**Background**

A rental firm leases handling cells to plants that coat car wheels. It needs a six-axis robot arm, complete with wheel gripper and ready to stand on a bare floor, that moves alloy rims between the spindles of two conveyors. Cells run three shifts, are moved several times a year, and are sometimes re-let with the customer's own tool.

**Goals**

- Carry 50 kg at the tool flange, with 216 N·m on the roll and bend axes and 147 N·m on the last axis.
- Reach 2,061 mm from the swivel axis to the wrist centre, with no dead sector.
- Move the three main axes at 160°/s or more, and the wrist axes at 220°/s or more.
- Return to a taught point within 0.5 mm.
- Hold 13-inch rims of 6 kg without touching their visible face.

**Constraints**

- Volume: 300 cells a year.
- Rims are 360 mm across and 156 mm wide, with a 304 mm tyre well. They lie on upright spindles through the centre hole, about 1.2 m above the floor and 1.5 m from the swivel axis.
- Tool face: ISO 9409-1-80-6-M8. Other tools need a 24-way circuit and an air line near the elbow.
- The feet must fit an 850 mm square. The floor takes anchors.
- Mass as installed, with gripper and rim: at most 800 kg, for the firm's lift truck.
- Dust and splashes: IP54. The cell stands outside the spray zone, behind a locked fence.
- Supply: 200 V three-phase, 4 kW average, and air at 5 to 6 bar. The controller is a separate cabinet.
- Build cost without controller: at most 30,000 euros.
- The maker machines, fabricates and assembles in house. Its suppliers cover castings, forgings, mouldings, extrusions, gears, heat treatment, coatings, electronics and standard drives.

---

**Where the wrist has to be**

The rims lie flat at 1.2 m, so the hand comes down from above. With fingers long enough to clear the rim, the wrist centre stands about 1.86 m above the floor and 1.35 m out. I set the shoulder 145 mm forward of the swivel axis and 540 mm above the foot, with an 870 mm lower arm and a forearm of 1,025 mm offset by 210. The reach is 145 + 870 + √(1,025² + 210²) = 2,061 mm.

Bolted to the floor, the arm would need 1,787 mm from shoulder to wrist out of the 1,916 it has. That is nearly straight, with little room to lift. On a 750 mm table the distance falls to about 1,330 mm, so the arm gets a table.

The table is welded S235: a 20 mm top on 100 mm square tube. Its feet span 770 mm. With 50 kg at the flange the cell weighs about 755 kg and rights itself with 7,410 N × 0.385 m = 2,850 N·m, while I estimate that the stretched arm tips it with 2,900 N·m before it brakes. Four M16 anchors in each foot are therefore part of the design.

**The shoulder can't do it alone**

With the arm level, the payload asks 491 N × 1.916 m + 216 = 1,157 N·m of the shoulder. I estimate 1,400 more for the arm itself, 2,550 in all. A 3.7 kW motor with 23.5 N·m through 120:1 gives 23.5 × 120 × 0.83 = 2,340 N·m, which isn't enough.

A larger motor would be heavier and draw more power all shift. A 9 kN gas spring costs less. Its foot lies 130 mm below the shoulder and its upper pin 575 mm along the arm, so with the arm level it pushes on a 127 mm lever and carries 1,140 N·m. About 1,410 is left for the motor. The 3,100 N·m reducer carries that easily.

At the elbow the payload takes 491 × 1.046 + 216 = 730 N·m, and I estimate 300 for the upper arm. The 1.8 kW motor gives 1,145 N·m at 120:1 and the reducer is rated for 1,100, so the margin is thin. It settles where the wrist motors go. Two of them at the wrist, 3.85 kg each, would add about 70 N·m and use it up. All three sit just above the elbow instead, and two concentric shafts run down the forearm.

The swivel uses the shoulder's motor. At 114:1 it peaks at 5,580 N·m. Against an estimated 460 kg·m² with the arm stretched, that reaches 180°/s in about 0.26 s.

The wrist motors give 3.18 × 94 × 0.83 = 248 N·m at roll and bend, for 216 asked, and 164 at the flange for 147. Their reducers are rated for 330, 250 and 160.

**Keeping slack out of the hand**

Each joint turns on a bought cycloidal reducer whose preloaded main bearings carry the link. Spur and bevel gears all come before the cycloidal stages, which divide their play. The turn train has three bevel pairs with 0.04 mm play each, about 0.4° in all. After 31:1 that is 0.013°, or 0.11 mm at half a metre.

The roll reducer's bearing sees about 700 N·m of tilt and is rated for 1,700. The bend joint has a second bearing, a 6810, on the far side of the wrist.

**Iron below, aluminium above**

A kilogram at the wrist costs the shoulder 19 N·m, so the castings from the elbow outward are A356. The housings that carry the arm's bending are heat treated to T6. The forearm tapers from 142 to 102 mm outside, with walls of 8 to 9 mm, and sees about 8 MPa from the static load.

Base, turret and lower arm are ductile iron. Near its middle the lower arm is a 138 × 142 mm box with 11 mm walls. I put its section modulus near 180 cm³, so the shoulder's peak with the spring, about 7,000 N·m, gives some 40 MPa.

All these links are sand cast. At 300 a year die-casting tools wouldn't pay back, and a fabricated turret would join neck, cheek, motor pedestal and buttress in one large weldment. Draft and machining stock are drawn into the castings. The seats that centre the three large motors' pinions on their reducers are jig-ground. Sheet covers and brackets are laser-cut, and shafts are turned, splined, hardened and ground.

**A full turn, with wires inside it**

A fixed stop would lose the width of stop and dog, about 13° of the circle. A loose lever that the dog throws over by 18° to either side gives the full ±180°.

The harness has to survive that turn. The swivel motor stands 150 mm off the axis and drives a hollow reducer, so the wires rise through a tube in the middle, 40 mm wide at the bushing in its mouth. That leaves 6 mm all round the 27 mm bundle, enough to let dust and splashes down to the contacts in the base. So a rubber boot is glued to the tube's collar and, once the harness is through, tied round the wires over self-fusing tape wound between and round them. Of the metre of wire between the clamps on base and turret, the boot leaves about 850 mm loose, coiled in the drum. From the turret the pack goes up in conduit outside the gas spring to the motor hood, where a 24-way socket and an air port serve other tools. The gripper's air hose runs outside and can be changed without opening the arm.

**Holding a rim that sits on a spindle**

The centre hole is occupied, so the gripper takes the tyre well from outside. Separate cylinders for the two jaws could push the rim against its spindle. One cylinder therefore drives a rack, and a pinion drives two more racks, so both jaws move 45 mm equally. Opened, the rubber pads clear the 360 mm lip by 9 mm.

The jaws hang 424 mm below their guide rods. Each slide is fast on its own two rods, which run in bushes 271 mm apart, so it doesn't cock. At 5 bar the cylinder pulls 825 N, 412 per jaw. With 0.15 friction in the guides about 270 N is left. Four pads at a friction of 0.6 then hold about 400 N, and the rim weighs 59.

With plain fittings a burst hose would drop the rim, or throw it in mid-swing. A pilot-operated check valve in the cylinder's closing port therefore traps the air, and but for its vent button only air from the solenoid valve's opening side, through a hose of its own, lets it out again.

The flange sits at one end of the gripper plate, so its screws go in beside the slideway.

**Putting it together, and taking it apart**

The swivel reducer goes on the base, the turret on the reducer, and its screws come up through the open foot. Only then does the base go on the table. A worn swivel reducer therefore means lifting the robot off, which I accept. Then come the turret motors, the lower arm and the upper arm, followed by the balancer, harness and covers, and last the gripper. Each motor pulls out with its pinion. Pins of 10 mm through both links set the zero of the main axes.

**Check against the brief**

- Payload 50 kg: not shown yet. At standstill at full stretch the elbow is tightest, with 1,030 N·m of 1,100 on estimated link masses, so the upper arm must be weighed. The swivel reducer's tilting rating and its peak, 5,580 N·m on a rated 2,500, are still to be confirmed, and the full-speed cycle is to be tested.
- Roll and bend torque: met, 248 N·m rated for 216. Last axis: to be tested. Its reducer is rated for 160 N·m, but the motor gives the 147 only if the train, with its three bevel pairs, keeps an efficiency of 0.75.
- Reach: met, 2,061 mm. No dead sector: met by the stops, ±180°; the wires' full turn is to be tested with the boot that IP54 needs.
- Speeds: met. The main axes reach 178°/s or more (178 / 6 × 120 = 3,560 rpm of 4,000) and the wrist 250°/s or more, for 160 and 220 asked.
- Return within 0.5 mm: to be tested.
- Rim grip: met by the sums above, with 400 N for about 150 in a full swivel swing, and on the tyre well only; pad friction is to be tested.
- Tool face, 24-way circuit and air: met, with six M8 on 80 mm, and 24 wires and an 8 mm air line to the hood.
- Feet: met, 770 mm square of 850. Mass: open. My estimate of 721 kg is too near the 800 allowed, so the drawn pieces must be summed and the cell weighed.
- IP54: to be tested. Joints have lip seals and O-rings, the panels gaskets, the hood a foam strip, and the cable tube's mouth on the turret its boot. The boot is the doubtful place, as it closes on a bundle of single wires. It also takes some of their free length, so the full turn is to be tested with it, and then IP54.
- 200 V: met, by the rating of all six motors. The 4 kW average is to be tested in the real cycle.
- Three shifts: the life of reducers, bearings and harness has to be worked out for the real cycle.
- Cost: not costed. The parts list must be priced against the 30,000 euros before release. Sand castings, laser-cut sheet, bought drives, the gas spring and the plain welded table serve it.

Weak spots remain. The swivel motor stands behind the lower arm, which can lean back only 60°. The stops aren't shown to hold the drives: at its peak of 2,860 N·m the elbow presses 22 kN on a 16 × 24 mm pad, and 58 MPa is too much for polyurethane. It needs a larger pad, and as a crash at full speed means new stops, all of them must be worked out for one. By estimate the cross shaft's two small bearings exceed their static rating when the turn drive peaks with the wrist bent far, so they must grow or that peak be limited. The outside hose limits how far roll and turn may wind up together, and the controller needs a limit for it. Nothing but air keeps the jaws shut. How long the check valve holds a rim after a hose has burst is to be tested, and the trapped air must be let out with the valve's vent button before anyone works on the jaws. I'll have the first castings of base, lower arm and side housing sectioned for small voids, and the sharp edges of the large castings and cut plates deburred by hand.

design.py (build123d, millimetres) builds the pieces and their assembly, and ends with product, the parts list, where each made piece names the folder of its shop programs. Its other words: bodies: what moves as one, the first standing still; joins: how the copies of a body hold; joints: a tree, each at 0 in the pose drawn; stops: copies that meet at the end of a range; loops: pins that close a linkage; couples: gears, screws, belts and cables; order: each copy with the way it comes from, and how far; show: about six seconds of the product at work; stands: false if it is held, hung or bolted down; mounted: what a wall, door or bench holds; yearly: how many are made in a year; spec: the ratings, loads, sizes and flows of such a product; drives: what moves each axis; tools: tool points with their payload; harnesses: wires and cables with their ends, holds and runs, cut to length; tolerances: datums, sizes and fits that matter, by piece. Part 1 of 5:

FILE: design.py
"""Six-axis wheel handling robot, 50 kg and 2,061 mm, on its table and with its rim gripper.

Each link is drawn in its own frame: x along the shoulder axis to the robot's right, y forward, z up.
Round pieces and bought units are drawn about their own z axis.
"""
import math
from bisect import bisect
from dataclasses import dataclass
from functools import cache
from itertools import accumulate

from build123d import *


# ---------------------------------------------------------------- axes and pose
TABLE_HEIGHT = 750
SHOULDER_FORWARD, SHOULDER_HEIGHT = 145, 540
LOWER_ARM, ELBOW_OFFSET, FOREARM, WRIST_TO_FLANGE = 870, 210, 1025, 175

# Low in front, arm and gripper can reach table and base: the controller's keep-out zone, not a stop, holds them off. It works in a locked cell.
POSE = {"swivel": -47, "shoulder": 13, "elbow": -14, "roll": 0, "bend": -63, "turn": -43}
TRAVEL = {"swivel": (-180, 180), "shoulder": (-60, 135), "elbow": (-80, 161), "roll": (-360, 360), "bend": (-125, 125), "turn": (-360, 360)}
SPEED = {"swivel": 180, "shoulder": 178, "elbow": 178, "roll": 250, "bend": 250, "turn": 360}
GRIPPER_OFFSET = 238

BASE = Pos(0, 0, TABLE_HEIGHT)
TURRET = BASE * Rot(0, 0, POSE["swivel"])
ARM = TURRET * Pos(0, SHOULDER_FORWARD, SHOULDER_HEIGHT) * Rot(-POSE["shoulder"], 0, 0)
ELBOW = ARM * Pos(0, 0, LOWER_ARM) * Rot(POSE["elbow"], 0, 0)
UPPER = ELBOW * Pos(0, 0, ELBOW_OFFSET)
WRIST = UPPER * Pos(0, FOREARM, 0)
BEND = WRIST * Rot(POSE["bend"], 0, 0)
FLANGE = BEND * Pos(0, WRIST_TO_FLANGE, 0) * Rot(-90, 0, 0) * Rot(0, 0, POSE["turn"])
GRIPPER = FLANGE * Rot(180, 0, 0) * Pos(GRIPPER_OFFSET, 0, 0)

# ---------------------------------------------------------------- house standards
STOCK, DRAFT, BLEND = 3, 1.5, 6  # on castings
EDGE = 0.5  # lead-in chamfer
PRESS, SLIP, RUN = 0.02, 0.03, 0.1  # on the shaft's diameter: over, under, under
BEARING_SEAT, TIGHT = 0.01, 0.05  # a ball bearing of clearance C3 on its shaft, m5, and in its bore, N7; a tube, bush or cap in its bore
NEEDLE_SEAT = 0.03  # the bore for a needle bearing is this much under the bearing's size
BEARING_FLOAT = 1  # end room behind a floating bearing
BONDED = 0.02  # play of a seat that is set with retaining compound
MILLED = 0.1  # a wide seat that centres no gear is circle-milled, and this much over H7
PITCH = {3: 0.5, 4: 0.7, 5: 0.8, 6: 1, 8: 1.25, 10: 1.5, 12: 1.75, 16: 2, 20: 2.5}
CLEARANCE = {3: 3.4, 4: 4.5, 5: 5.5, 6: 6.6, 8: 9, 10: 11, 12: 13.5, 16: 18, 20: 22}
COUNTERBORE = {4: 8, 5: 10, 6: 11, 8: 15, 10: 18, 12: 20, 20: 42}
CAP_HEAD = {3: (5.5, 2.5), 4: (7, 3), 5: (8.5, 4), 6: (10, 5), 8: (13, 6), 10: (16, 8), 12: (18, 10), 20: (30, 17)}  # ISO 4762: head, key
KEY = {5: (3, 2), 6: (3.5, 2.5), 8: (4, 3), 10: (5, 3)}  # DIN 6885, by width: depth in the shaft, height above it
KEY_PLAY = 0.2
PRESSURE_ANGLE, BACKLASH = 20, 0.02  # in modules, off each spur gear's teeth
# Involute splines with no play on their flanks, by outside diameter: module, and the neck into which the hob runs out. Beyond it the journal centres the hub.
SPLINES, HUB_PILOT = {10: (0.4, 4), 25: (0.5, 6.5)}, 1.5
NECK_RADIUS = 0.8  # on the 10 mm shafts, where that neck meets the journal
OVERRUN = 1.5  # degrees from an axis's limit to its buffer
ZERO_PIN, GAUGE_PIN = 10, 4  # at home a pin goes through both links of a main axis, and a gauge fork over two pins at each wrist axis
UP, DOWN = (Align.CENTER, Align.CENTER, Align.MIN), (Align.CENTER, Align.CENTER, Align.MAX)
WAYS = {"+X": (1, 0, 0), "-X": (-1, 0, 0), "+Y": (0, 1, 0), "-Y": (0, -1, 0), "+Z": (0, 0, 1), "-Z": (0, 0, -1)}


# ---------------------------------------------------------------- sketching
def facing(way, x=0, y=0, z=0):
    """A work plane that looks along one of the link's axes."""
    return Plane((x, y, z), x_dir=WAYS["+Y" if "X" in way else "+X"], z_dir=WAYS[way])


def back(plane, z=0):
    """The plane at that height, looking the other way."""
    return Plane(plane.origin + plane.z_dir * z, plane.x_dir, -plane.z_dir)


def polar(radius, angle):
    return radius * math.cos(math.radians(angle)), radius * math.sin(math.radians(angle))


def circle_of(d, count, start=0, spread=(0,)):
    """Points on a bolt circle; with spread, a group at each place."""
    return [polar(d / 2, start + 360 * k / count + off) for k in range(count) for off in spread]


def corners_of(w, h):
    return [(-w / 2, -h / 2), (w / 2, -h / 2), (w / 2, h / 2), (-w / 2, h / 2)]


def span(x0, x1, y0, y1):
    return [(x0, y0), (x1, y0), (x1, y1), (x0, y1)]


def both_sides(points):
    """The points and their mirror images across the y axis."""
    return [*points, *((-p[0], *p[1:]) for p in reversed(points))]


def outline(points, radius=0):
    """A polygon with round corners; a point's third number is its own radius."""
    area = sum(a[0] * b[1] - a[1] * b[0] for a, b in zip(points, [*points[1:], points[0]]))
    with BuildSketch(mode=Mode.PRIVATE) as sketch:
        Polygon(*(p[:2] for p in points[::1 if area > 0 else -1]), align=None)
        for x, y, *own in points:
            if size := own[0] if own else radius:
                fillet(sketch.vertices().sort_by_distance((x, y, 0))[0], size)
    return sketch.sketch


def hull(*circles):
    """The outline of a belt round circles (x, y, radius), given anticlockwise."""
    ways = [math.degrees(math.atan2(b[1] - a[1], b[0] - a[0]) - math.acos((a[2] - b[2]) / math.dist(a[:2], b[:2]))) for a, b in zip(circles, circles[1:] + circles[:1])]
    arcs = [[Vector(x, y) + polar(r, first + part * ((last - first) % 360)) for part in (0, 0.5, 1)] for (x, y, r), first, last in zip(circles, ways[-1:] + ways, ways)]
    with BuildSketch(mode=Mode.PRIVATE) as sketch:
        with BuildLine():
            for arc, following in zip(arcs, arcs[1:] + arcs[:1]):
                ThreePointArc(*arc)
                Line(arc[2], following[0])
        make_face()
    return sketch.sketch


def pad(plane, sketch, height, draft=0, edge=0, mode=Mode.ADD):
    """Extrudes a sketch from a plane, with draft and a rounded top edge."""
    with BuildPart(mode=Mode.PRIVATE) as feature:
        extrude(sketch, height, taper=draft)
        if edge:
            fillet(feature.faces().sort_by(Axis.Z)[-1].edges(), edge)
    add(plane * feature.part, mode=mode)


def boss(plane, d, z0, z1, mode=Mode.ADD):
    with Locations(plane.offset(z0)):
        Cylinder(d / 2, z1 - z0, align=UP, mode=mode)


def spin(outside, inside=(), plane=Plane.XY, mode=Mode.ADD):
    """Revolves a half section. Both lines are points (diameter, z), with z rising."""
    inside = inside or [(0, outside[0][1]), (0, outside[-1][1])]
    half = outline([(d / 2, *rest) for d, *rest in [*outside, *reversed(inside)]])
    revolve(plane * (Plane.XZ * half), Axis(plane.origin, plane.z_dir), mode=mode)


def lying_boss(line, plane):
    """A round boss whose axis lies in the parting y = 0: its two ends fall away from there by a degree."""
    reach, z0, z1 = max(d for d, *_ in line) / 2 + 1, line[0][1], line[-1][1]
    fall = reach * math.tan(math.radians(1))
    with BuildPart(mode=Mode.PRIVATE) as feature:
        spin(line)
        extrude(Plane.YZ * outline([(0, z0), (reach, z0 + fall), (reach, z1 - fall), (0, z1), (-reach, z1 - fall), (-reach, z0 + fall)]), reach, both=True, mode=Mode.INTERSECT)
    return Plane(plane.origin, Vector(WAYS["+Y"]).cross(plane.z_dir), plane.z_dir) * feature.part


def steps(start, *lengths, bore=False, edge=EDGE):
    """The line of a stepped shaft or bore from (diameter, end) pairs, chamfered at its ends and shoulders."""
    out, sizes, line = -1 if bore else 1, [d for d, _ in lengths], []
    for k, (d, end) in enumerate(lengths):
        first = edge and (k == 0 or out * (d - sizes[k - 1]) > 4 * edge)
        last = edge and (k == len(sizes) - 1 or out * (d - sizes[k + 1]) > 4 * edge)
        line += [(d - 2 * out * edge, start), (d, start + edge)] if first else [(d, start)]
        line += [(d, end - edge), (d - 2 * out * edge, end)] if last else [(d, end)]
        start = end
    return line


def bent_line(points, thickness, radius):
    """The section of a bent sheet that lies left of a line through the points."""
    with BuildSketch(mode=Mode.PRIVATE) as sketch:
        with BuildLine():
            FilletPolyline(*points, radius=radius)
            offset(amount=thickness, side=Side.LEFT)
        make_face()
    return sketch.sketch


def loft_section(z, x0, x1, depth, fullness):
    """A section of a sculpted link, parted at y = 0: 2 is an ellipse, 6 nearly square."""
    middle, half, lean, sides = (x0 + x1) / 2, (x1 - x0) / 2, math.tan(math.radians(DRAFT)) * depth, []
    turns = [k * math.pi / 400 for k in range(401)]
    rise = [math.sin(t) ** (2 / fullness) if 0 < k < 400 else 0 for k, t in enumerate(turns)]
    for high in (depth, -depth):
        fine = [Vector(middle + (half - lean * r) * math.copysign(abs(math.cos(t)) ** (2 / fullness), math.cos(t)), high * r, z) for t, r in zip(turns, rise)]
        run = [0, *accumulate((b - a).length for a, b in zip(fine, fine[1:]))]
        spots = [(bisect(run, s := run[-1] * k / 12) - 1, s) for k in range(1, 12)]
        points = [fine[0], *(fine[i] + (fine[i + 1] - fine[i]) * ((s - run[i]) / (run[i + 1] - run[i])) for i, s in spots), fine[-1]]
        ways = [Vector(-lean, way * high, 0).normalized() * (run[-1] / 12) for way in (1, -1)]
        sides.append(Edge.make_spline(points, ways, parameters=list(range(13)), scale=False))
    return Face(Wire(sides))


def sculpt(rows, count=20, mode=Mode.ADD):
    """Lofts through rows (z, x0, x1, half depth, fullness), at even steps on curves that never overshoot them."""
    rates = [[(v - u) / (b[0] - a[0]) for u, v in zip(a, b)] for a, b in zip(rows, rows[1:])]
    slopes = [rates[0], *([2 * p * q / (p + q) if p * q > 0 else 0 for p, q in zip(a, b)] for a, b in zip(rates, rates[1:])), rates[-1]]
    sections = []
    for i in range(count):
        z = rows[0][0] + (rows[-1][0] - rows[0][0]) * i / (count - 1)
        k = min(bisect([r[0] for r in rows], z), len(rows) - 1) - 1
        h = rows[k + 1][0] - rows[k][0]
        t = (z - rows[k][0]) / h
        sections.append(loft_section(*((1 + 2 * t) * (1 - t) ** 2 * a + t * (1 - t) ** 2 * h * p + t * t * (3 - 2 * t) * b + t * t * (t - 1) * h * q
                                       for a, b, p, q in zip(rows[k], rows[k + 1], slopes[k], slopes[k + 1]))))
    loft(sections, mode=mode)


def involute(radius, base):
    angle = math.acos(min(1, base / radius))
    return math.tan(angle) - angle


def gear_outline(module, teeth, backlash=BACKLASH):
    """Involute spur teeth, one of them on the x axis."""
    pitch = module * teeth / 2
    base, root, tip = pitch * math.cos(math.radians(PRESSURE_ANGLE)), pitch - 1.25 * module, pitch + module
    flank = [(r, math.degrees((math.pi / 2 - backlash) / teeth + involute(pitch, base) - involute(r, base))) for r in (max(base, root), pitch, tip)]
    foot = flank[0][1]
    with BuildLine(mode=Mode.PRIVATE) as tooth:
        for side in (-1, 1):
            ThreePointArc(*(polar(r, side * angle) for r, angle in flank))
            if base > root:
                Line(polar(root, side * foot), polar(base, side * foot))
        CenterArc((0, 0), tip, -flank[2][1], 2 * flank[2][1])
        CenterArc((0, 0), root, foot, 360 / teeth - 2 * foot)
    return Face(Wire([edge.rotate(Axis.Z, 360 * k / teeth) for k in range(teeth) for edge in tooth.edges()]))


def cut_teeth(module, teeth, z0, z1, backlash=BACKLASH):
    gaps = Face(Wire.make_circle(module * (teeth / 2 + 2)), [gear_outline(module, teeth, backlash).outer_wire()])
    extrude(Plane.XY.offset(z0) * gaps, z1 - z0, dir=(0, 0, 1), mode=Mode.SUBTRACT)


def spline_form(d):
    """Module, teeth and the hub's bore."""
    module = SPLINES[d][0]
    return module, round(d / module) - 2, d - 4 * module


def shaft_spline(d, z0, z1):
    cut_teeth(*spline_form(d)[:2], z0, z1, backlash=0)


def spline_section(d):
    """The corners of the broach for a hub's spline, eight to a tooth."""
    module, teeth, _ = spline_form(d)
    pitch = module * teeth / 2
    base, radii = pitch * math.cos(math.radians(PRESSURE_ANGLE)), [pitch + height * module for height in (-1.1, -0.4, 0.4, 1.2)]
    flank = [(r, math.degrees(math.pi / 2 / teeth + involute(pitch, base) - involute(r, base))) for r in radii]
    return [polar(r, 360 * k / teeth + side * angle) for k in range(teeth) for side in (-1, 1) for r, angle in flank[::-side]]


def hub_spline(d, z0, z1):
    pad(Plane.XY.offset(z0), outline(spline_section(d)), z1 - z0, mode=Mode.SUBTRACT)


def in_mesh(angle, teeth, mate, module):
    """Where a gear of `mate` teeth meshes with one of `teeth` at the origin."""
    return Pos(*polar(module * (teeth + mate) / 2, angle)) * Rot(0, 0, angle + 180 - 180 / mate + angle * teeth / mate)


def keyway(bore, width, z0, z1):
    pad(Plane.XY.offset(z0), outline(span(0, bore / 2 + KEY[width][1] + KEY_PLAY, -width / 2, width / 2)), z1 - z0, mode=Mode.SUBTRACT)


def fitted_key(shaft, width, z0, z1):
    """The key that comes in the shaft of a bought unit."""
    pad(Plane.XY.offset(z0), outline(span(shaft / 2 - 1, shaft / 2 + KEY[width][1], (SLIP - width) / 2, (width - SLIP) / 2)), z1 - z0)


# ---------------------------------------------------------------- machined features; each plane looks out of the metal
@dataclass
class Holes:
    """Clearance holes for screws of that size. The heads bear on the plane, in counterbores `sink` high."""
    plane: Plane
    points: list
    size: float
    depth: float
    sink: float = 0

    @property
    def d(self):
        return CLEARANCE[self.size]

    @property
    def counterbore(self):
        return COUNTERBORE[self.size]

    @property
    def places(self):
        return [self.plane.location * Pos(*point) for point in self.points]

    def cut(self):
        with Locations(*self.places):
            Cylinder(self.d / 2, self.depth, align=DOWN, mode=Mode.SUBTRACT)
            if self.sink:
                Cylinder(self.counterbore / 2, self.sink, align=UP, mode=Mode.SUBTRACT)


class Washered(Holes):
    """Counterbored for ISO 7089 washers."""

    @property
    def counterbore(self):
        return 2 * self.size + 1


class Drilled(Holes):
    """Plain holes of that diameter."""

    @property
    def d(self):
        return self.size


@dataclass
class Reamed(Holes):
    """H7 holes. A blind one is drilled a little deeper than it is reamed."""
    through: bool = False

    @property
    def d(self):
        return self.size

    @property
    def pilot(self):
        return round(self.size - 0.2, 1), self.depth + 1

    def cut(self):
        super().cut()
        if not self.through:
            with Locations(*self.places):
                Cylinder(self.pilot[0] / 2, self.pilot[1], align=DOWN, mode=Mode.SUBTRACT)


class Jigged(Reamed):
    """A blind H7 hole from a drill jig: it is reamed right down to the drill's point."""

    def cut(self):
        d, depth = self.pilot
        with Locations(*self.places), Locations((0, 0, -depth)):
            Cylinder(self.size / 2, depth, align=UP, mode=Mode.SUBTRACT)
            Cone(0, d / 2, 0.3 * d, align=DOWN, mode=Mode.SUBTRACT)


@dataclass
class Tapped(Reamed):
    fine: float = 0

    @property
    def pitch(self):
        return self.fine or PITCH[self.size]

    @property
    def pilot(self):
        return self.size - self.pitch, self.depth + 2.5 * self.pitch

    @property
    def threads(self):
        return [{"male": False, "d": self.size, "pitch": self.pitch, "from": at.position, "to": (at * Pos(0, 0, -self.depth)).position} for at in self.places]


@dataclass
class Bore:
    """A round seat, from a cored hole or from solid; with no depth, a spot face. One with a lead-in is a fit."""
    plane: Plane
    d: float
    depth: float = 0
    cored: float = 0
    lead: float = 0
    above: float = 0

    def cut(self):
        mouth = [(self.d, -self.lead), (self.d + 2 * self.lead, 0)] if self.lead else [(self.d, self.above)]
        spin([(self.d, -self.depth), *mouth], plane=self.plane, mode=Mode.SUBTRACT)


class Ground(Bore):
    """An H7 seat that centres a gear and is wider than the boring head: it is jig-ground, in line with its mate."""


@dataclass
class Groove:
    """A circlip's groove in a bore; its floor is the plane."""
    plane: Plane
    d: float
    width: float

    def cut(self):
        boss(self.plane, self.d, 0, self.width, Mode.SUBTRACT)


@dataclass
class Spigot:
    """A pilot that stands on the plane, which is faced out to `outer`."""
    plane: Plane
    d: float
    height: float
    outer: float

    def cut(self):
        spin([(self.outer, 0), (self.outer, self.height)], [(self.d, 0), (self.d, self.height - EDGE), (self.d - 2 * EDGE, self.height)], self.plane, Mode.SUBTRACT)


@dataclass
class Flat:
    """A face that is milled right across."""
    plane: Plane
    length: float
    width: float
    above: float = STOCK

    def cut(self):
        with Locations(self.plane):
            Box(self.length, self.width, self.above + 1, align=UP, mode=Mode.SUBTRACT)


@dataclass
class Pocket:
    """A pocket with round corners whose floor is the plane."""
    plane: Plane
    length: float
    width: float
    radius: float
    above: float

    @property
    def sketch(self):
        with BuildSketch(self.plane, mode=Mode.PRIVATE) as floor:
            if 2 * self.radius < self.width:
                RectangleRounded(self.length, self.width, self.radius)
            else:
                SlotOverall(self.length, self.width)
        return floor.sketch

    def cut(self):
        extrude(self.sketch, self.above, mode=Mode.SUBTRACT)


def machine(features):
    for feature in features.values():
        feature.cut()


def grease_ports(plane, points, depth, sink=STOCK):
    return Tapped(plane, points, 10, depth, sink, through=True, fine=1)


CENTRE = [(0, 0)]


def grease_drain(plane, d, length):
    """The way out on the far side of a reducer from its inlet, shut by a flush plug."""
    port = Tapped(plane, CENTRE, 10, 10, fine=1)
    mouth = port.pilot[1]
    return {"grease drain": port, "grease way": Drilled(plane.offset(-mouth), CENTRE, d, length - mouth)}


def gauge_hole(plane, kind=Jigged):
    return kind(plane, CENTRE, GAUGE_PIN, 6)


# ---------------------------------------------------------------- standard parts
def hex_socket(key, top, depth):
    with BuildSketch(Plane.XY.offset(top), mode=Mode.PRIVATE) as socket:
        RegularPolygon(key / 2, 6, major_radius=False)
    extrude(socket.sketch, -depth, mode=Mode.SUBTRACT)


def hexagon(across, z0, z1):
    pad(Plane.XY.offset(z0), outline(circle_of(across / math.cos(math.pi / 6), 6)), z1 - z0)


def make_screw(size, length):
    head, key = CAP_HEAD[size]
    with BuildPart() as screw:
        spin([(size, -length), (size, 0), (head, 0), (head, 0.9 * size), (0.88 * head, size)])
        hex_socket(key, size, 0.55 * size)
    return screw.part


def make_shoulder_screw(d, length, size, thread):
    """ISO 7379; the shoulder stands on z = 0."""
    with BuildPart() as screw:
        spin(steps(-thread, (size, 0), (d - 2 * SLIP, length), (1.5 * d, length + 0.7 * d), edge=0))
        hex_socket(d / 2, length + 0.7 * d, 0.4 * d)
    return screw.part


PLUG_THREAD = 8


def make_grease_plug():
    """M10x1, with a rubber seal captive under its head."""
    with BuildPart() as plug:
        spin(steps(-PLUG_THREAD, (10, 0), (14, 4), edge=0))
        hex_socket(5, 4, 5)
    return plug.part


def make_set_screw(size, length):
    """A set screw or a flush plug; its socket is at z = 0."""
    with BuildPart() as screw:
        spin(steps(-length, (size, 0)))
        hex_socket(size / 2, 0, size / 2)
    return screw.part


def make_grease_nipple():
    """DIN 71412 A, M6."""
    with BuildPart() as nipple:
        spin([(6, -5.5), (6, 3), (4.5, 6), (6.5, 8), (4, 10.5)])
        hexagon(7, 0, 3)
    return nipple.part


def make_ring(bore, outside, width):
    """A washer, bush, spacer or needle bearing."""
    with BuildPart() as ring:
        Cylinder(outside / 2, width, align=UP)
        Hole(bore / 2)
    return ring.part


def make_retaining_ring(bore, outside, thickness):
    """DIN 471 or 472, with its gap."""
    with BuildPart() as ring:
        add(make_ring(bore, outside, thickness))
        pad(Plane.XY, outline(span(-outside, 0, -1, 1)), thickness, mode=Mode.SUBTRACT)
    return ring.part


BEARINGS = {"6800": (10, 19, 5), "6900": (10, 22, 6), "6000": (10, 26, 8), "6805": (25, 37, 7), "6810": (50, 65, 7)}


def make_bearing_ring(number, inner):
    bore, outside, width = BEARINGS[number]
    race = bore + 0.32 * (outside - bore)
    return make_ring(bore, race, width) if inner else make_ring(race + RUN, outside, width)


def make_needle_cup(race, outside, width):
    """A drawn cup, DIN 618."""
    return make_ring(race + SLIP, outside, width)


def make_o_ring(bore, cord):
    with BuildPart() as ring:
        Torus((bore + cord) / 2, cord / 2)
    return ring.part


def make_lip_seal(shaft, outside, width):
    with BuildPart() as seal:
        spin([(outside, 0), (outside, width)], [(shaft + 3, 0), (shaft, width - 2), (shaft, width - 1), (shaft + 2, width)])
    return seal.part


def make_dowel(d, length):
    with BuildPart() as dowel:
        spin(steps(0, (d, length), edge=d / 10))
    return dowel.part


NUT_HEIGHT = 5


def make_nut(size, flats, height):
    with BuildPart() as nut:
        hexagon(flats, 0, height)
        Hole(size / 2)
    return nut.part


def make_lock_nut(size):
    return make_nut(size, size + 6, NUT_HEIGHT)


CLINCH_HOLE = 5.4


def make_clinch_nut():
    with BuildPart() as nut:
        spin(steps(-0.9, (CLINCH_HOLE, 0), (7.9, 2), edge=0))
        Hole(2)
    return nut.part


EARTH_THREAD, EARTH_STUD_LENGTH, EARTH_NUT, LOCK_WASHER, TOOTHED_WASHER, EARTH_LUG = 5, 25, 4.7, 0.6, 0.5, 1


def make_stud(size, length):
    with BuildPart() as stud:
        spin(steps(-length, (size, 0)))
    return stud.part


SQUEEZE, GROOVE_WIDTH = 0.8, 1.35  # an O-ring's groove, in cords


def face_groove(bore, cord, plane):
    middle, width = bore + cord, GROOVE_WIDTH * cord
    spin([(middle + width, 0), (middle + width, SQUEEZE * cord)], [(middle - width, 0), (middle - width, SQUEEZE * cord)], plane, Mode.SUBTRACT)


# ---------------------------------------------------------------- servo motors: the flange on z = 0, the shaft along +z
@dataclass
class Motor:
    flange: float
    flange_height: float
    pilot: float
    bolt_circle: float
    screw: int
    body: float
    stator: float
    brake: float
    cap: float
    cap_height: float
    shaft: float
    shaft_length: float
    key: int
    end_screw: int
    seal: tuple
    torque: tuple  # N m, rated and peak

    @property
    def bolts(self):
        return Holes(back(Plane.XY, -self.flange_height), circle_of(self.bolt_circle, 4, 45), self.screw, self.flange_height)

    @property
    def end_hole(self):
        return Tapped(Plane.XY.offset(self.shaft_length), CENTRE, self.end_screw, 3 * self.end_screw)

    @property
    def sockets(self):
        """The mouths of the power and the encoder socket."""
        if self is WRIST_MOTOR:
            return [facing("-Z", self.body / 2 + 9, y, -self.stator) for y in (-12, 12)]
        return [facing("+X", self.body / 2 + SOCKET_HEIGHT, 0, -self.stator - self.brake / 2 + 4),
                facing("+X", self.cap / 2 + SOCKET_HEIGHT, 0, -self.stator - self.brake - self.cap_height / 2)]


PILOT_HEIGHT, SOCKET_HEIGHT, TERMINAL_BOX = 3, 8, 26
MAIN_MOTOR = Motor(174, 18, 114.3, 200, 12, 164, 138, 42, 96, 30, 35, 60, 10, 8, (120, 3), (23.5, 59))
ELBOW_MOTOR = Motor(130, 12, 110, 145, 8, 120, 105, 45, 84, 28, 24, 45, 8, 6, (113, 2), (11.5, 28.7))
WRIST_MOTOR = Motor(80, 8, 70, 90, 6, 76, 95, 30, 62, 20, 16, 28, 5, 5, (73, 1.5), (3.18, 9.55))


def make_stator(motor):
    length, half = motor.stator + motor.brake, motor.body / 2
    flat = (motor.bolt_circle - COUNTERBORE[motor.screw] - 2) / math.sqrt(2) - half
    octagon = both_sides([(flat, -half), (half, -flat), (half, flat), (flat, half)])
    with BuildPart() as stator:
        pad(back(Plane.XY), outline(corners_of(motor.flange, motor.flange), motor.screw), motor.flange_height)
        pad(back(Plane.XY), outline(octagon, 5), motor.stator, edge=1.5)
        if motor is MAIN_MOTOR:
            pad(back(Plane.XY, -motor.stator), outline(octagon, 5), motor.brake - 8, edge=3)
        spin([(motor.body - 8, 0), (motor.body - 8, motor.brake, 3)], plane=back(Plane.XY, -motor.stator))
        boss(Plane.XY, motor.pilot - SLIP, 0, PILOT_HEIGHT)
        with Locations((0, 0, -0.35 * motor.stator), (0, 0, -0.75 * motor.stator)), PolarLocations(half, 4):
            Box(4, 1.4 * flat, 0.32 * motor.stator, mode=Mode.SUBTRACT)
        if motor is WRIST_MOTOR:
            pad(Plane.XY.offset(-motor.stator), outline(span(half - 3, half + 18, -22, 22), 2), TERMINAL_BOX)
        else:
            boss(motor.sockets[0], 28, -2 * SOCKET_HEIGHT, 0)
        journal, room = motor.shaft + RUN, motor.body / 2 + 1
        spin(steps(-length, (0.7 * motor.body, -motor.stator), (journal, 12 - motor.stator), (room, -20), (journal, PILOT_HEIGHT), edge=0), mode=Mode.SUBTRACT)
        face_groove(*motor.seal, back(Plane.XY))
        motor.bolts.cut()
    return stator.part


def make_rotor(motor):
    """Code disc, brake disc, magnet pack and keyed shaft."""
    end, disc = -motor.stator - motor.brake, -motor.stator - 1
    with BuildPart() as rotor:
        spin(steps(end - 8, (motor.cap / 2, end - 6), (motor.shaft / 2, disc - 4), (0.6 * motor.body, disc), (motor.shaft, 12 + RUN - motor.stator),
                   (motor.body / 2, -20 - RUN), (motor.shaft, PILOT_HEIGHT), (motor.shaft - SLIP, motor.shaft_length), edge=0))
        fitted_key(motor.shaft, motor.key, 8, motor.shaft_length - 6)
        motor.end_hole.cut()
    return rotor.part


def make_brake(motor):
    with BuildPart() as brake:
        boss(Plane.XY, 0.7 * motor.body, -motor.stator - motor.brake, -motor.stator - 5.3)
        boss(Plane.XY, motor.shaft, -motor.stator - motor.brake, -motor.stator, Mode.SUBTRACT)
    return brake.part


def make_encoder(motor):
    seat, cover_screw = back(Plane.XY, -motor.stator - motor.brake), make_screw(4, 3)
    with BuildPart() as encoder:
        spin([(motor.cap, 0), (motor.cap, motor.cap_height, 5)], plane=seat)
        if motor is not WRIST_MOTOR:
            boss(seat, motor.cap + 20, 0, 3)
            with Locations(seat.offset(3)), PolarLocations(motor.cap / 2 + 5, 4, 45):
                add(cover_screw)
            boss(motor.sockets[1], 20, -SOCKET_HEIGHT - 3, 0)
        boss(seat, motor.cap - 12, 0, motor.cap_height - 6, Mode.SUBTRACT)
    return encoder.part


# ---------------------------------------------------------------- cycloidal reducers: the carrier's face on z = 0
@dataclass
class Reducer:
    carrier: float
    length: float
    bore: float
    case: tuple  # where it begins, then (diameter, end) pairs
    mouth: float  # of the case, beyond the carrier
    carrier_holes: Holes
    case_holes: Holes
    face_seal: tuple  # bore, cord; outside the screws where their heads stand in grease
    case_seal: tuple  # seat, cord, z
    ratio: float
    module: float = 0  # of the crank gears

    @property
    def seal_bore(self):
        return round(self.case_seal[0] - 2 * SQUEEZE * self.case_seal[1], 1)


SWIVEL_UNIT = Reducer(280, 95, 100, (14, (390, 72), (310, 97)), 282, Holes(Plane.XY.offset(60), [polar(123, a) for a in range(36, 325, 24)], 12, 60, 35),
                      Holes(back(Plane.XY, 42), circle_of(364, 16), 12, 30), (222, 3), (310, 3, 82), 57)
SHOULDER_UNIT = Reducer(210, 98, 56, (8, (296, 36), (245, 112)), 214, Tapped(back(Plane.XY), circle_of(176, 4, 0, (-22, 0, 22)), 12, 22),
                        Tapped(Plane.XY.offset(36), circle_of(272, 16, 11.25), 12, 28, through=True), (130, 3), (245, 3, 46), 40, 1.75)
ELBOW_UNIT = Reducer(156, 72, 42, (8, (218, 28), (176, 84)), 154, Tapped(back(Plane.XY), circle_of(138, 4, 0, (-27, -9, 9, 27)), 8, 16),
                     Tapped(Plane.XY.offset(28), circle_of(196, 12, 15), 10, 20, through=True), (116, 2), (176, 2, 36), 40, 1.25)
ROLL_UNIT = Reducer(130, 60, 46, (7, (176, 65), (136, 71)), 48, Tapped(back(Plane.XY), [polar(56, side * a) for a in (43, 63, 150, 170) for side in (1, -1)], 8, 16),
                    Tapped(Plane.XY.offset(65), circle_of(160, 12, 15), 8, 18), (123, 1.5), (136, 2, 68), 47)
BEND_UNIT = Reducer(100, 48, 30, (6, (122, 30), (164, 42), (122, 50)), 102, Holes(Plane.XY.offset(36), circle_of(80, 2, 90, (-40, 0, 40)), 8, 36, 12),
                    Holes(Plane.XY.offset(42), circle_of(148, 12, 15), 6, 12), (92, 1.5), (122, 2, 46), 47)
TURN_UNIT = Reducer(82, 33, 16, (6, (96, 19), (120, 33), (92, 38)), 30, Tapped(back(Plane.XY), circle_of(66, 2, 90, (-41, -19, 19, 41)), 6, 14),
                    Holes(back(Plane.XY, 19), circle_of(108, 8, 22.5), 5, 14), (40, 2), (92, 1.5, 35.5), 31)
INPUT_TEETH, CRANK_TEETH, CRANK_ANGLES = 17, 51, (60, 180, 300)
MAIN_BEARING = 6  # the carrier runs in the case on a collar this much larger
SWIVEL_DRAIN = grease_drain(Plane(Rot(0, 0, -11.25) * facing("-Y", 0, -195, 62).location), 8, 53)  # at the front, between two screws
# Lip seals (shaft, outside, width) close the far ends of the two hollow units round their input sleeves.
SWIVEL_SEAL, ROLL_SEAL = (100, 120, 12), (45, 55, 7)
SWIVEL_SEAL_SEAT = Bore(Plane.XY.offset(SWIVEL_UNIT.length), *SWIVEL_SEAL[1:], lead=EDGE)
ROLL_SEAL_SEAT = Bore(Plane.XY.offset(ROLL_UNIT.case[-1][1]), *ROLL_SEAL[1:], lead=EDGE)


def make_reducer_case(unit):
    start, *lengths = unit.case
    gap = unit.carrier + RUN
    seat, cord, z = unit.case_seal
    with BuildPart() as case:
        spin(steps(start, *((d - SLIP, end) for d, end in lengths)),
             steps(start, (gap, start + 6), (gap + MAIN_BEARING, unit.length - 6), (gap, unit.length + 1), (unit.mouth, lengths[-1][1]), edge=0))
        groove = z - GROOVE_WIDTH * cord / 2, z + GROOVE_WIDTH * cord / 2
        spin([(seat, at) for at in groove], [(unit.seal_bore, at) for at in groove], mode=Mode.SUBTRACT)
        unit.case_holes.cut()
        if unit is SWIVEL_UNIT:  # scalloped screw seats
            with BuildSketch(unit.case_holes.plane), PolarLocations(197, len(unit.case_holes.points)):
                SlotOverall(60, 30)
            extrude(amount=30, mode=Mode.SUBTRACT)
            machine(SWIVEL_DRAIN)
        if unit is ROLL_UNIT:
            ROLL_SEAL_SEAT.cut()
        if unit is BEND_UNIT:  # a bridge carries the input's outer bearing
            with BuildSketch(Plane.XY.offset(unit.length + 0.5)):
                Rectangle(unit.mouth + 4, 40, rotation=60)
                Circle((unit.bore + RUN) / 2, mode=Mode.SUBTRACT)
            extrude(amount=1.5)
    return case.part


def crank_line(unit, play=0):
    """A crank's journals and eccentrics."""
    d = 14 * unit.module + play
    return steps(14 - play, (d, 30 - play), (d + 6, 55 + play), (d, unit.length + 2), edge=0)


def make_reducer_carrier(unit):
    d = unit.carrier - SLIP
    with BuildPart() as carrier:
        spin(steps(0, (d, unit.case[0] + 6 + SLIP), (d + MAIN_BEARING, unit.length - 6 - SLIP), (d, unit.length)),
             steps(0, (unit.bore + RUN, 14), (unit.bore + 4 + RUN, 24), (unit.bore + RUN, unit.length), edge=0))
        face_groove(*unit.face_seal, Plane.XY)
        unit.carrier_holes.cut()
        if unit is SWIVEL_UNIT:
            SWIVEL_SEAL_SEAT.cut()
        for angle in CRANK_ANGLES if unit.module else ():
            spin(crank_line(unit, RUN), plane=Plane(in_mesh(angle, INPUT_TEETH, CRANK_TEETH, unit.module)), mode=Mode.SUBTRACT)
    return carrier.part


def make_crank(unit):
    with BuildPart() as crank:
        spin(crank_line(unit))
        extrude(Plane.XY.offset(unit.length + 2) * gear_outline(unit.module, CRANK_TEETH), unit.case[-1][1] - unit.length - 2, dir=(0, 0, 1))
    return crank.part


def input_collar(unit):
    return (unit.bore, 14 + SLIP), (unit.bore + 4, 24 - SLIP)


SWIVEL_SLEEVE_HOLES = Tapped(back(Plane.XY, -30), circle_of(110, 6), 6, 12, through=True)


def make_swivel_sleeve():
    with BuildPart() as sleeve:
        spin(steps(-40, (90 - SLIP, -30), (122, -18), *input_collar(SWIVEL_UNIT), (SWIVEL_UNIT.bore, 95), edge=0), steps(-40, (80, 87), (90, 95), bore=True))
        SWIVEL_SLEEVE_HOLES.cut()
    return sleeve.part


def make_roll_sleeve():
    """The outer shaft's rear bearing floats in its H7 seat, as the forearm grows with warmth."""
    with BuildPart() as sleeve:
        spin(steps(-36, (46 - SLIP, -22), (52, -16), *input_collar(ROLL_UNIT), (ROLL_UNIT.bore, ROLL_UNIT.length), (ROLL_SEAL[0], 71), edge=0),
             steps(-36, (37, BEARING_FLOAT - 29), (33, 64), (37, 71), bore=True))
        fitted_key(46, 6, -33, -23)
    return sleeve.part


def make_bend_input():
    shoulder = BEND_BEVEL.mounting - BEND_CARRIER_X
    with BuildPart() as shaft:
        spin(steps(-21, (OUTER_SHAFT - SLIP, shoulder - HUB_PILOT), (OUTER_SHAFT + BEARING_SEAT, shoulder), *input_collar(BEND_UNIT), (BEND_UNIT.bore, 50), edge=0))
        shaft_spline(OUTER_SHAFT, -21, shoulder - HUB_PILOT)
    return shaft.part


def make_turn_input():
    """Its bevel goes on toe first, is centred by the spline's flanks, and thrusts against a retaining ring."""
    shoulder, ring = (TURN_CARRIER_Y - TURN_APEX + face for face in (TURN_BEVEL.toe, TURN_BEVEL.mounting))
    with BuildPart() as shaft:
        spin(steps(4, *input_collar(TURN_UNIT), (TURN_UNIT.bore, shoulder), *clip_tail(SMALL_SHAFT, ring), edge=0))
        shaft_spline(SMALL_SHAFT, shoulder, ring + CLIP_END)
    return shaft.part


# ---------------------------------------------------------------- spur gears
@dataclass
class Pinion:
    """A keyed hub on the motor's shaft, a shank, and teeth at its end. An axial screw draws it home."""
    motor: Motor
    module: float
    teeth: int
    hub: float
    shank: float
    start: float
    end: float
    spline = None

    @property
    def bore(self):
        return self.motor.shaft

    @property
    def lines(self):
        motor = self.motor
        hub = [(self.hub, motor.shaft_length + 8)] if self.shank < self.hub else []
        return (steps(HUB_START, *hub, (self.shank, self.start), (self.module * (self.teeth + 2), self.end)),
                steps(HUB_START, (motor.shaft, motor.shaft_length), bore=True)[:2] + [(motor.shaft, motor.shaft_length)]
                + [(CLEARANCE[motor.end_screw], z) for z in (motor.shaft_length, self.end)])

    @property
    def keyway(self):
        return self.motor.shaft, self.motor.key, HUB_START, self.motor.shaft_length - 4


@dataclass
class Wheel:
    """A spur wheel from z = 0; its nose bears on a bearing's inner ring."""
    module: float
    teeth: int
    end: float
    bore: float
    key: int = 0
    nose: float = 0
    splined: bool = False
    start = 0

    @property
    def length(self):
        return self.end + 2 * bool(self.nose)

    @property
    def lines(self):
        nose = [(self.nose, self.length)] if self.nose else []
        minor = [(spline_form(round(self.bore))[2], self.length - 2 * HUB_PILOT)] if self.splined else []
        return steps(0, (self.module * (self.teeth + 2), self.end), *nose, edge=0.3), steps(0, *minor, (self.bore, self.length), bore=True, edge=0.3)

    @property
    def keyway(self):
        return (self.bore, self.key, 0, self.length) if self.key else None

    @property
    def spline(self):
        return (round(self.bore), 0, self.length) if self.splined else None


HUB_START = 5
OUTER_SHAFT, SMALL_SHAFT = 25, 10
OUTER_HUB, SMALL_HUB = (d + BEARING_SEAT + BONDED for d in (OUTER_SHAFT, SMALL_SHAFT))  # the hubs slide on to bearing journals, so the play goes on the bore
SWIVEL_PINION = Pinion(MAIN_MOTOR, 2.5, 40, 52, 52, 81, 105)
SWIVEL_WHEEL = Wheel(2.5, 80, 22, 90)
SHOULDER_PINION = Pinion(MAIN_MOTOR, SHOULDER_UNIT.module, INPUT_TEETH, 52, 25, 129, 143)
ELBOW_PINION = Pinion(ELBOW_MOTOR, ELBOW_UNIT.module, INPUT_TEETH, 38, 17.5, 100, 112)
WRIST_MODULE, WRIST_PINION_TEETH, WRIST_WHEEL_TEETH = 1.5, 28, 56
ROLL_PINION = Pinion(WRIST_MOTOR, WRIST_MODULE, WRIST_PINION_TEETH, 28, 28, 55, 69)
BEND_PINION = Pinion(WRIST_MOTOR, WRIST_MODULE, WRIST_PINION_TEETH, 28, 28, 39, 53)
TURN_PINION = Pinion(WRIST_MOTOR, WRIST_MODULE, WRIST_PINION_TEETH, 28, 28, 21, 35)
ROLL_WHEEL = Wheel(WRIST_MODULE, WRIST_WHEEL_TEETH, 12, 46, 6)
BEND_WHEEL = Wheel(WRIST_MODULE, WRIST_WHEEL_TEETH, 12, OUTER_HUB, nose=28.6, splined=True)
TURN_WHEEL = Wheel(WRIST_MODULE, WRIST_WHEEL_TEETH, 12, SMALL_HUB, splined=True)
GRIPPER_PINION = Wheel(2, 20, 42, 14)
SWIVEL_WHEEL_CUTS = {"screw holes": Holes(Plane.XY.offset(SWIVEL_WHEEL.end), SWIVEL_SLEEVE_HOLES.points, 6, SWIVEL_WHEEL.end)}


def spur_gear(gear, features=None):
    with BuildPart() as piece:
        spin(*gear.lines)
        if gear.keyway:
            keyway(*gear.keyway)
        if gear.spline:
            hub_spline(*gear.spline)
        machine(features or {})
        cut_teeth(gear.module, gear.teeth, gear.start, gear.end)
    return piece.part


def make_swivel_pinion():
    return spur_gear(SWIVEL_PINION)


def make_swivel_wheel():
    return spur_gear(SWIVEL_WHEEL, SWIVEL_WHEEL_CUTS)


def make_shoulder_pinion():
    return spur_gear(SHOULDER_PINION)


def make_elbow_pinion():
    return spur_gear(ELBOW_PINION)


def make_roll_pinion():
    return spur_gear(ROLL_PINION)


def make_bend_pinion():
    return spur_gear(BEND_PINION)


def make_turn_pinion():
    return spur_gear(TURN_PINION)


def make_roll_wheel():
    return spur_gear(ROLL_WHEEL)


def make_bend_wheel():
    return spur_gear(BEND_WHEEL)


def make_turn_wheel():
    return spur_gear(TURN_WHEEL)


def make_gripper_pinion():
    return spur_gear(GRIPPER_PINION)


# ---------------------------------------------------------------- bevel gears: the apex at the origin, the gear below it
BEVEL_MODULE, BEVEL_ADDENDUM, BEVEL_DEDENDUM, BEVEL_RIM = 2, 1.7, 2.2, 3.2
BEVEL_BACKLASH = 0.02  # off each gear; at assembly a shim is chosen that gives the pair twice this


@dataclass
class Bevel:
    """One of two equal gears whose shafts meet at twice the cone angle."""
    teeth: int
    cone: float
    face: float
    bore: float  # of the pilot
    hub: float
    mounting: float  # from the apex to the hub's face

    @property
    def distance(self):
        return BEVEL_MODULE * self.teeth / 2 / math.sin(math.radians(self.cone))

    @property
    def taper(self):
        return 1 - self.face / self.distance

    def heel(self, height):
        """(radius, z) on the back cone, that far above the pitch cone."""
        cos, sin = polar(1, self.cone)
        return self.distance * sin + height * cos, height * sin - self.distance * cos

    @property
    def toe(self):
        return -self.heel(-BEVEL_RIM)[1] * self.taper

    def flank(self, height):
        """A point at the heel of the gap that lies on the x axis."""
        cos = math.cos(math.radians(self.cone))
        pitch = BEVEL_MODULE * self.teeth / 2 / cos
        base = pitch * math.cos(math.radians(PRESSURE_ANGLE))
        angle = (math.pi * BEVEL_MODULE / 2 + BEVEL_BACKLASH) / (2 * pitch) - involute(pitch, base) + involute(pitch + height, base)
        radius, z = self.heel(height)
        return Vector(*polar(radius, math.degrees(angle / cos)), z)

    @property
    def lines(self):
        (rim, low), (tip, high), k = self.heel(-BEVEL_RIM), self.heel(BEVEL_ADDENDUM), self.taper
        hole = steps(-self.mounting, (self.bore, 2 * HUB_PILOT - self.mounting), (spline_form(round(self.bore))[2], low * k), bore=True, edge=0.3)
        return ([(self.hub, -self.mounting), (self.hub, low), (2 * rim, low), (2 * tip, high), (2 * tip * k, high * k)],
                [*hole, (2 * rim * k, low * k), (2 * tip * k - 0.6, high * k)])

    @property
    def spline(self):
        return round(self.bore), -self.mounting, -self.toe


SLANT = 33  # between the slanted shaft and the flange's axis
BEND_BEVEL = Bevel(24, 45, 8, OUTER_HUB, 33, 32)  # slides on: a press fit would pinch the bearings in the hollow shaft
CROSS_BEVEL = Bevel(15, 45, 6, SMALL_HUB, 17, 21)
SLANT_BEVEL = Bevel(18, (90 - SLANT) / 2, 10, SMALL_HUB, 17, 37)
TURN_BEVEL = Bevel(20, SLANT / 2, 10, SMALL_HUB, 17, 70.5)


def bevel_gear(gear):
    flank = [gear.flank(height) for height in (-BEVEL_DEDENDUM, 0, BEVEL_ADDENDUM + 0.2)]
    other = [Vector(p.X, -p.Y, p.Z) for p in flank]
    ends = [Wire([Edge.make_three_point_arc(*(p * k for p in flank)), Edge.make_line(flank[2] * k, other[2] * k),
                  Edge.make_three_point_arc(*(p * k for p in reversed(other))), Edge.make_line(other[0] * k, flank[0] * k)]) for k in (gear.taper - 0.05, 1.05)]
    with BuildPart() as piece:
        spin(*gear.lines)
        hub_spline(*gear.spline)
        with PolarLocations(0, gear.teeth):
            add(Solid.make_loft(ends, ruled=True), mode=Mode.SUBTRACT)
    return piece.part


def make_bend_bevel():
    return bevel_gear(BEND_BEVEL)


def make_cross_bevel():
    return bevel_gear(CROSS_BEVEL)


def make_slant_bevel():
    return bevel_gear(SLANT_BEVEL)


def make_turn_bevel():
    return bevel_gear(TURN_BEVEL)


# ---------------------------------------------------------------- table
TABLE, TABLE_TOP, TUBE, TUBE_WALL, TUBE_CORNER = 690, 20, 100, 4, 8
LEG_OFFSET = (TABLE - TUBE) / 2
FOOT_PLATE, FOOT_THICKNESS, LOWER_RAIL = 180, 12, 150
LEG_LENGTH, RAIL_LENGTH = TABLE_HEIGHT - TABLE_TOP - FOOT_THICKNESS, TABLE - 2 * TUBE
FOOT_BOLTS = corners_of(385, 320) + corners_of(320, 400)
FOOT_DOWELS = [(-115, 208), (115, 208)]
TABLE_TOP_CUTS = {"robot bolts": Tapped(Plane.XY.offset(TABLE_TOP), FOOT_BOLTS, 20, TABLE_TOP, through=True),
                  "dowel holes": Jigged(Plane.XY.offset(TABLE_TOP), FOOT_DOWELS, 12, 12),
                  "clip screw": Tapped(facing("-Z", -40, -110), CENTRE, 4, 9),
                  "earth stud": Tapped(facing("-Z", 110, -160), CENTRE, EARTH_THREAD, 13)}


def plate(points, radius, thickness, *feature_sets):
    with BuildPart() as piece:
        extrude(outline(points, radius), thickness)
        for features in feature_sets:
            machine(features)
    return piece.part


def make_table_top():
    return plate(corners_of(TABLE, TABLE), TUBE_CORNER, TABLE_TOP, TABLE_TOP_CUTS)


def make_table_foot():
    anchors = Holes(Plane.XY.offset(FOOT_THICKNESS), corners_of(136, 136), 16, FOOT_THICKNESS)
    return plate(corners_of(FOOT_PLATE, FOOT_PLATE), 10, FOOT_THICKNESS, {"anchor holes": anchors})


def square_tube(length):
    with BuildPart() as tube:
        with BuildSketch():
            RectangleRounded(TUBE, TUBE, TUBE_CORNER)
            RectangleRounded(TUBE - 2 * TUBE_WALL, TUBE - 2 * TUBE_WALL, TUBE_CORNER - TUBE_WALL, mode=Mode.SUBTRACT)
        extrude(amount=length)
        machine(TUBE_CUTS)
    return tube.part


TUBE_CUTS = {"vent": Holes(facing("+X", TUBE / 2, 0, 60), CENTRE, 5, TUBE_WALL)}


def make_table_leg():
    return square_tube(LEG_LENGTH)


def make_table_rail():
    return square_tube(RAIL_LENGTH)


# ---------------------------------------------------------------- base
FOOT, FOOT_HEIGHT = 455, 32
DRUM, DRUM_HEIGHT, DRUM_ROOM, SHELF = 414, 160, 372, 124
BOX_WIDTH, BOX_HEIGHT, BOX_REAR, BOX_FRONT, BOX_WALL = 436, 212, -380, -255, 16
TUNNEL_WIDTH, TUNNEL_HEIGHT = 220, 150
LEVER_Y, LEVER_Z, LEVER_LENGTH, LEVER_WIDTH, LEVER_HEIGHT = -345, 228, 122, 22, 24
STOP_GAP, STOP_Y, STOP_TOP = 100, -275, 256
LEVER_SWING, PAD_REACH, PAD = 18, 85, (46, 24, 22)
# The pads' seats lie along the lever as it stands at each end of its swing.
STOP_SEATS = [Flat(Plane(Pos(0, LEVER_Y, LEVER_Z) * Rot(0, 0, -side * LEVER_SWING) * facing(look, side * (LEVER_WIDTH / 2 + PAD[2]), PAD_REACH, 15).location), 80, 30, 19)
              for side, look in ((1, "-X"), (-1, "+X"))]
SWIVEL_ZERO = (-92, -258)
LID_AT, LID, LID_THICKNESS = (146, -318, 215), (116, 104), 3
PANEL_THICKNESS, PANEL_SEAM, PANEL_EDGE = 4, -38, 211
BOX_MOUTH, LID_MOUTH, MULLION = BOX_WIDTH / 2 - BOX_WALL - 4, (78, 66), (PANEL_SEAM - 16, PANEL_SEAM + 12)
GASKET, GASKET_FITTED = 1.5, 1.2
REAR = facing("-Y", y=BOX_REAR)
LEFT_PANEL_SCREWS = [(-204, 9), (-204, 112), (-204, 203), (-84, 203), (-46, 203), (-46, 140), (-46, 76), (-46, 9)]
RIGHT_PANEL_SCREWS = [(-29, 203), (37, 203), (75, 203), (114, 203), (204, 203), (204, 112), (204, 9), (114, 9), (37, 9), (-29, 9)]
BASE_CLAMP, BRIDGE_END = Plane((-32, -118, 26), (*polar(1, -55), 0), WAYS["+Z"]), -84
CLAMP_SCREWS = [(-27, 0), (27, 0)]

BASE_CUTS = {
    "underside": Flat(facing("-Z", y=-78), FOOT + 10, 620),
    **{f"{name} relief": Pocket(facing("-Z", side * (FOOT / 2 - 4), 0, 4), 22, 180, 7, 4) for name, side in (("left", -1), ("right", 1))},
    "reducer face": Bore(facing("+Z", z=DRUM_HEIGHT), DRUM + 4, cored=300, above=STOCK),
    "reducer seat": Bore(facing("+Z", z=DRUM_HEIGHT), 310 + MILLED, 28, 300, 1),
    "reducer screws": Tapped(facing("+Z", z=DRUM_HEIGHT), SWIVEL_UNIT.case_holes.points, 12, 24),
    "foot bolts": Holes(facing("+Z", z=FOOT_HEIGHT - 2), FOOT_BOLTS, 20, FOOT_HEIGHT - 2, 6),
    "dowel holes": Reamed(facing("+Z", z=FOOT_HEIGHT), FOOT_DOWELS, 12, FOOT_HEIGHT, through=True),
    "lever seat": Bore(facing("+Z", 0, LEVER_Y, LEVER_Z), 56, above=STOCK),
    "lever pivot": Tapped(facing("+Z", 0, LEVER_Y, LEVER_Z), CENTRE, 12, 21),
    "stop faces": Pocket(facing("+Z", 0, STOP_Y, LEVER_Z), STOP_GAP, 84, 11, STOP_TOP - LEVER_Z + 1),
    "lid seat": Pocket(facing("+Z", *LID_AT), LID[0] + 6, LID[1] + 16, 11, STOCK),
    "lid screws": Tapped(facing("+Z", *LID_AT), corners_of(96, 84), 5, 10),
    "clamp screws": Tapped(back(BASE_CLAMP, -26), CLAMP_SCREWS, 5, 26, through=True),
    "earth stud": Tapped(facing("-Z", *LID_AT[:2]), CENTRE, EARTH_THREAD, BOX_WALL, through=True),
    "zero hole": Reamed(facing("+Z", *SWIVEL_ZERO, STOP_TOP), CENTRE, ZERO_PIN, 15),
    "panel face": Flat(facing("-Y", 0, BOX_REAR, BOX_HEIGHT / 2), BOX_WIDTH + 10, BOX_HEIGHT + 10),
    "panel screws": Tapped(REAR, LEFT_PANEL_SCREWS + RIGHT_PANEL_SCREWS, 5, 12),
}


def base_pattern():
    """The outside of the base casting."""
    floor = facing("+Z", z=-STOCK)
    with BuildPart() as base:
        pad(floor, outline(span(-FOOT / 2, FOOT / 2, BOX_FRONT - 15, FOOT / 2), 14), FOOT_HEIGHT + STOCK, DRAFT, 3)
        spin([(DRUM + 20, FOOT_HEIGHT - 4), (DRUM + 20, FOOT_HEIGHT), (DRUM, FOOT_HEIGHT, 8), (DRUM - 7, DRUM_HEIGHT + STOCK)])
        pad(floor, outline(span(-TUNNEL_WIDTH / 2, TUNNEL_WIDTH / 2, BOX_FRONT - 40, -100), 15), TUNNEL_HEIGHT + STOCK, DRAFT, 10)
        fillet(base.edges(Select.NEW), BLEND)
        box = both_sides([(BOX_WIDTH / 2, BOX_REAR - 40, 16), (BOX_WIDTH / 2, BOX_FRONT, 24)])
        pad(floor, outline(box), BOX_HEIGHT + STOCK, 1, 8)
        fillet(base.edges(Select.NEW), BLEND)
        for x0, x1 in ((-108, STOCK + 2 - STOP_GAP / 2), (STOP_GAP / 2 - STOCK - 2, 84)):
            pad(facing("+Z", z=TUNNEL_HEIGHT - 20), outline(span(x0, x1, -302, -246), 7), STOP_TOP - TUNNEL_HEIGHT + 20, 1, 3)
        roof = BOX_HEIGHT - 10
        pad(facing("+Z", z=roof), outline([(-98, -302), (-98, -264), (-158, -264), (-158, -276)], 4), STOP_TOP - roof - 4, 1, 3)  # backs the left block
        spin([(52, roof), (48, LEVER_Z + STOCK)], plane=facing("+Z", 0, LEVER_Y))
        fillet(base.edges(Select.NEW), BLEND)
        pad(facing("+Z", *LID_AT[:2], roof), outline(corners_of(*LID), 8), LID_AT[2] + STOCK - roof, DRAFT)
    return base.part


def base_core():
    """The room in the drum, the tunnel and the box; a bridge across the floor carries the harness clamp, and a mullion backs the panels' seam."""
    with BuildPart() as core:
        spin([(DRUM_ROOM - 4, -40), (DRUM_ROOM, -STOCK), (DRUM_ROOM - 4, SHELF, 10), (304, SHELF), (304, DRUM_HEIGHT + STOCK), (300, DRUM_HEIGHT + 30)])
        pad(facing("-Y", y=-120), outline(span(BOX_WALL - TUNNEL_WIDTH / 2 + 4, TUNNEL_WIDTH / 2 - BOX_WALL - 4, 22, SHELF - 12), 14), 180)
        pad(facing("+Y", y=BOX_REAR - 20), outline(span(-BOX_MOUTH, BOX_MOUTH, BOX_WALL - BOX_HEIGHT, -BOX_WALL), 10), BOX_FRONT - BOX_REAR + 2, edge=6)
        pad(facing("+Z", *LID_AT[:2], 180), outline(corners_of(*LID_MOUTH), 14), LID_AT[2] + STOCK - 180)
        pad(facing("+Z", z=-STOCK), outline(span(-70, 10, -200, BRIDGE_END), 6), BASE_CLAMP.origin.Z + STOCK, mode=Mode.SUBTRACT)
        pad(Plane.XY, outline([(MULLION[0], BOX_REAR - STOCK, 0), (MULLION[1], BOX_REAR - STOCK, 0), (MULLION[1], BOX_REAR + 18), (MULLION[0], BOX_REAR + 18)], 5), BOX_HEIGHT, mode=Mode.SUBTRACT)
    return core.part


def make_base():
    with BuildPart() as base:
        add(base_pattern())
        add(base_core(), mode=Mode.SUBTRACT)
        split(bisect_by=REAR.offset(STOCK), keep=Keep.BOTTOM)
        machine(BASE_CUTS)
        for seat in STOP_SEATS:
            seat.cut()
    return base.part


LEVER_CUTS = {"pivot hole": Reamed(Plane.XY.offset(LEVER_HEIGHT), CENTRE, 16, LEVER_HEIGHT, through=True)}
LEVER_OUTLINE = [(-20, -20, 18), (22, -20, 12), (40, -LEVER_WIDTH / 2, 20), (LEVER_LENGTH, -LEVER_WIDTH / 2, 8),
                 (LEVER_LENGTH, LEVER_WIDTH / 2, 8), (40, LEVER_WIDTH / 2, 20), (22, 20, 12), (-20, 20, 18)]


def make_stop_lever():
    return plate(LEVER_OUTLINE, 0, LEVER_HEIGHT, LEVER_CUTS)


def make_stop_pad():
    return plate(corners_of(*PAD[:2]), 2, PAD[2])


LID_SCREWS = Holes(Plane.XY.offset(LID_THICKNESS), BASE_CUTS["lid screws"].points, 5, LID_THICKNESS)


def make_box_lid():
    return plate(corners_of(*LID), 8, LID_THICKNESS, {"screw holes": LID_SCREWS})


def gasket(edge, windows, screws):
    with BuildPart() as piece:
        with BuildSketch():
            add(edge)
            add(windows, mode=Mode.SUBTRACT)
            with Locations(*screws.points):
                Circle(screws.d / 2, mode=Mode.SUBTRACT)
        extrude(amount=GASKET)
    return piece.part


def make_lid_gasket():
    return gasket(outline(corners_of(*LID), 8), [outline(corners_of(*LID_MOUTH), 14)], LID_SCREWS)


def make_panel_gasket():
    windows = [outline(span(*sides, BOX_WALL, BOX_HEIGHT - BOX_WALL), 10) for sides in ((-BOX_MOUTH, MULLION[0]), (MULLION[1], BOX_MOUTH))]
    return gasket(outline(span(-PANEL_EDGE, PANEL_EDGE, 2, BOX_HEIGHT - 2), 5), windows, Holes(REAR, BASE_CUTS["panel screws"].points, 5, GASKET))


@dataclass
class Connector:
    """A rectangular heavy-duty connector on the rear panel."""
    at: tuple
    width: float
    height: float
    hood: float
    cable: float

    @property
    def screws(self):
        return Holes(Plane.XY.offset(4), corners_of(self.width - 12, self.height + 12), 4, 4)


ENCODER_CONNECTOR, POWER_CONNECTOR = Connector((-177, 56), 42, 56, 40, 18), Connector((-102, 72), 80, 88, 52, 30)
CONNECTOR_HEIGHT, GLAND_LENGTH = 24, 30
USER_SOCKET_AT, AIR_PORTS, BLANK_AT, BLANK = (-74, 156), [(-138, 178), (-107, 178)], (-176, 162), (38, 58)
PANEL_FACE = Plane.XY.offset(PANEL_THICKNESS)
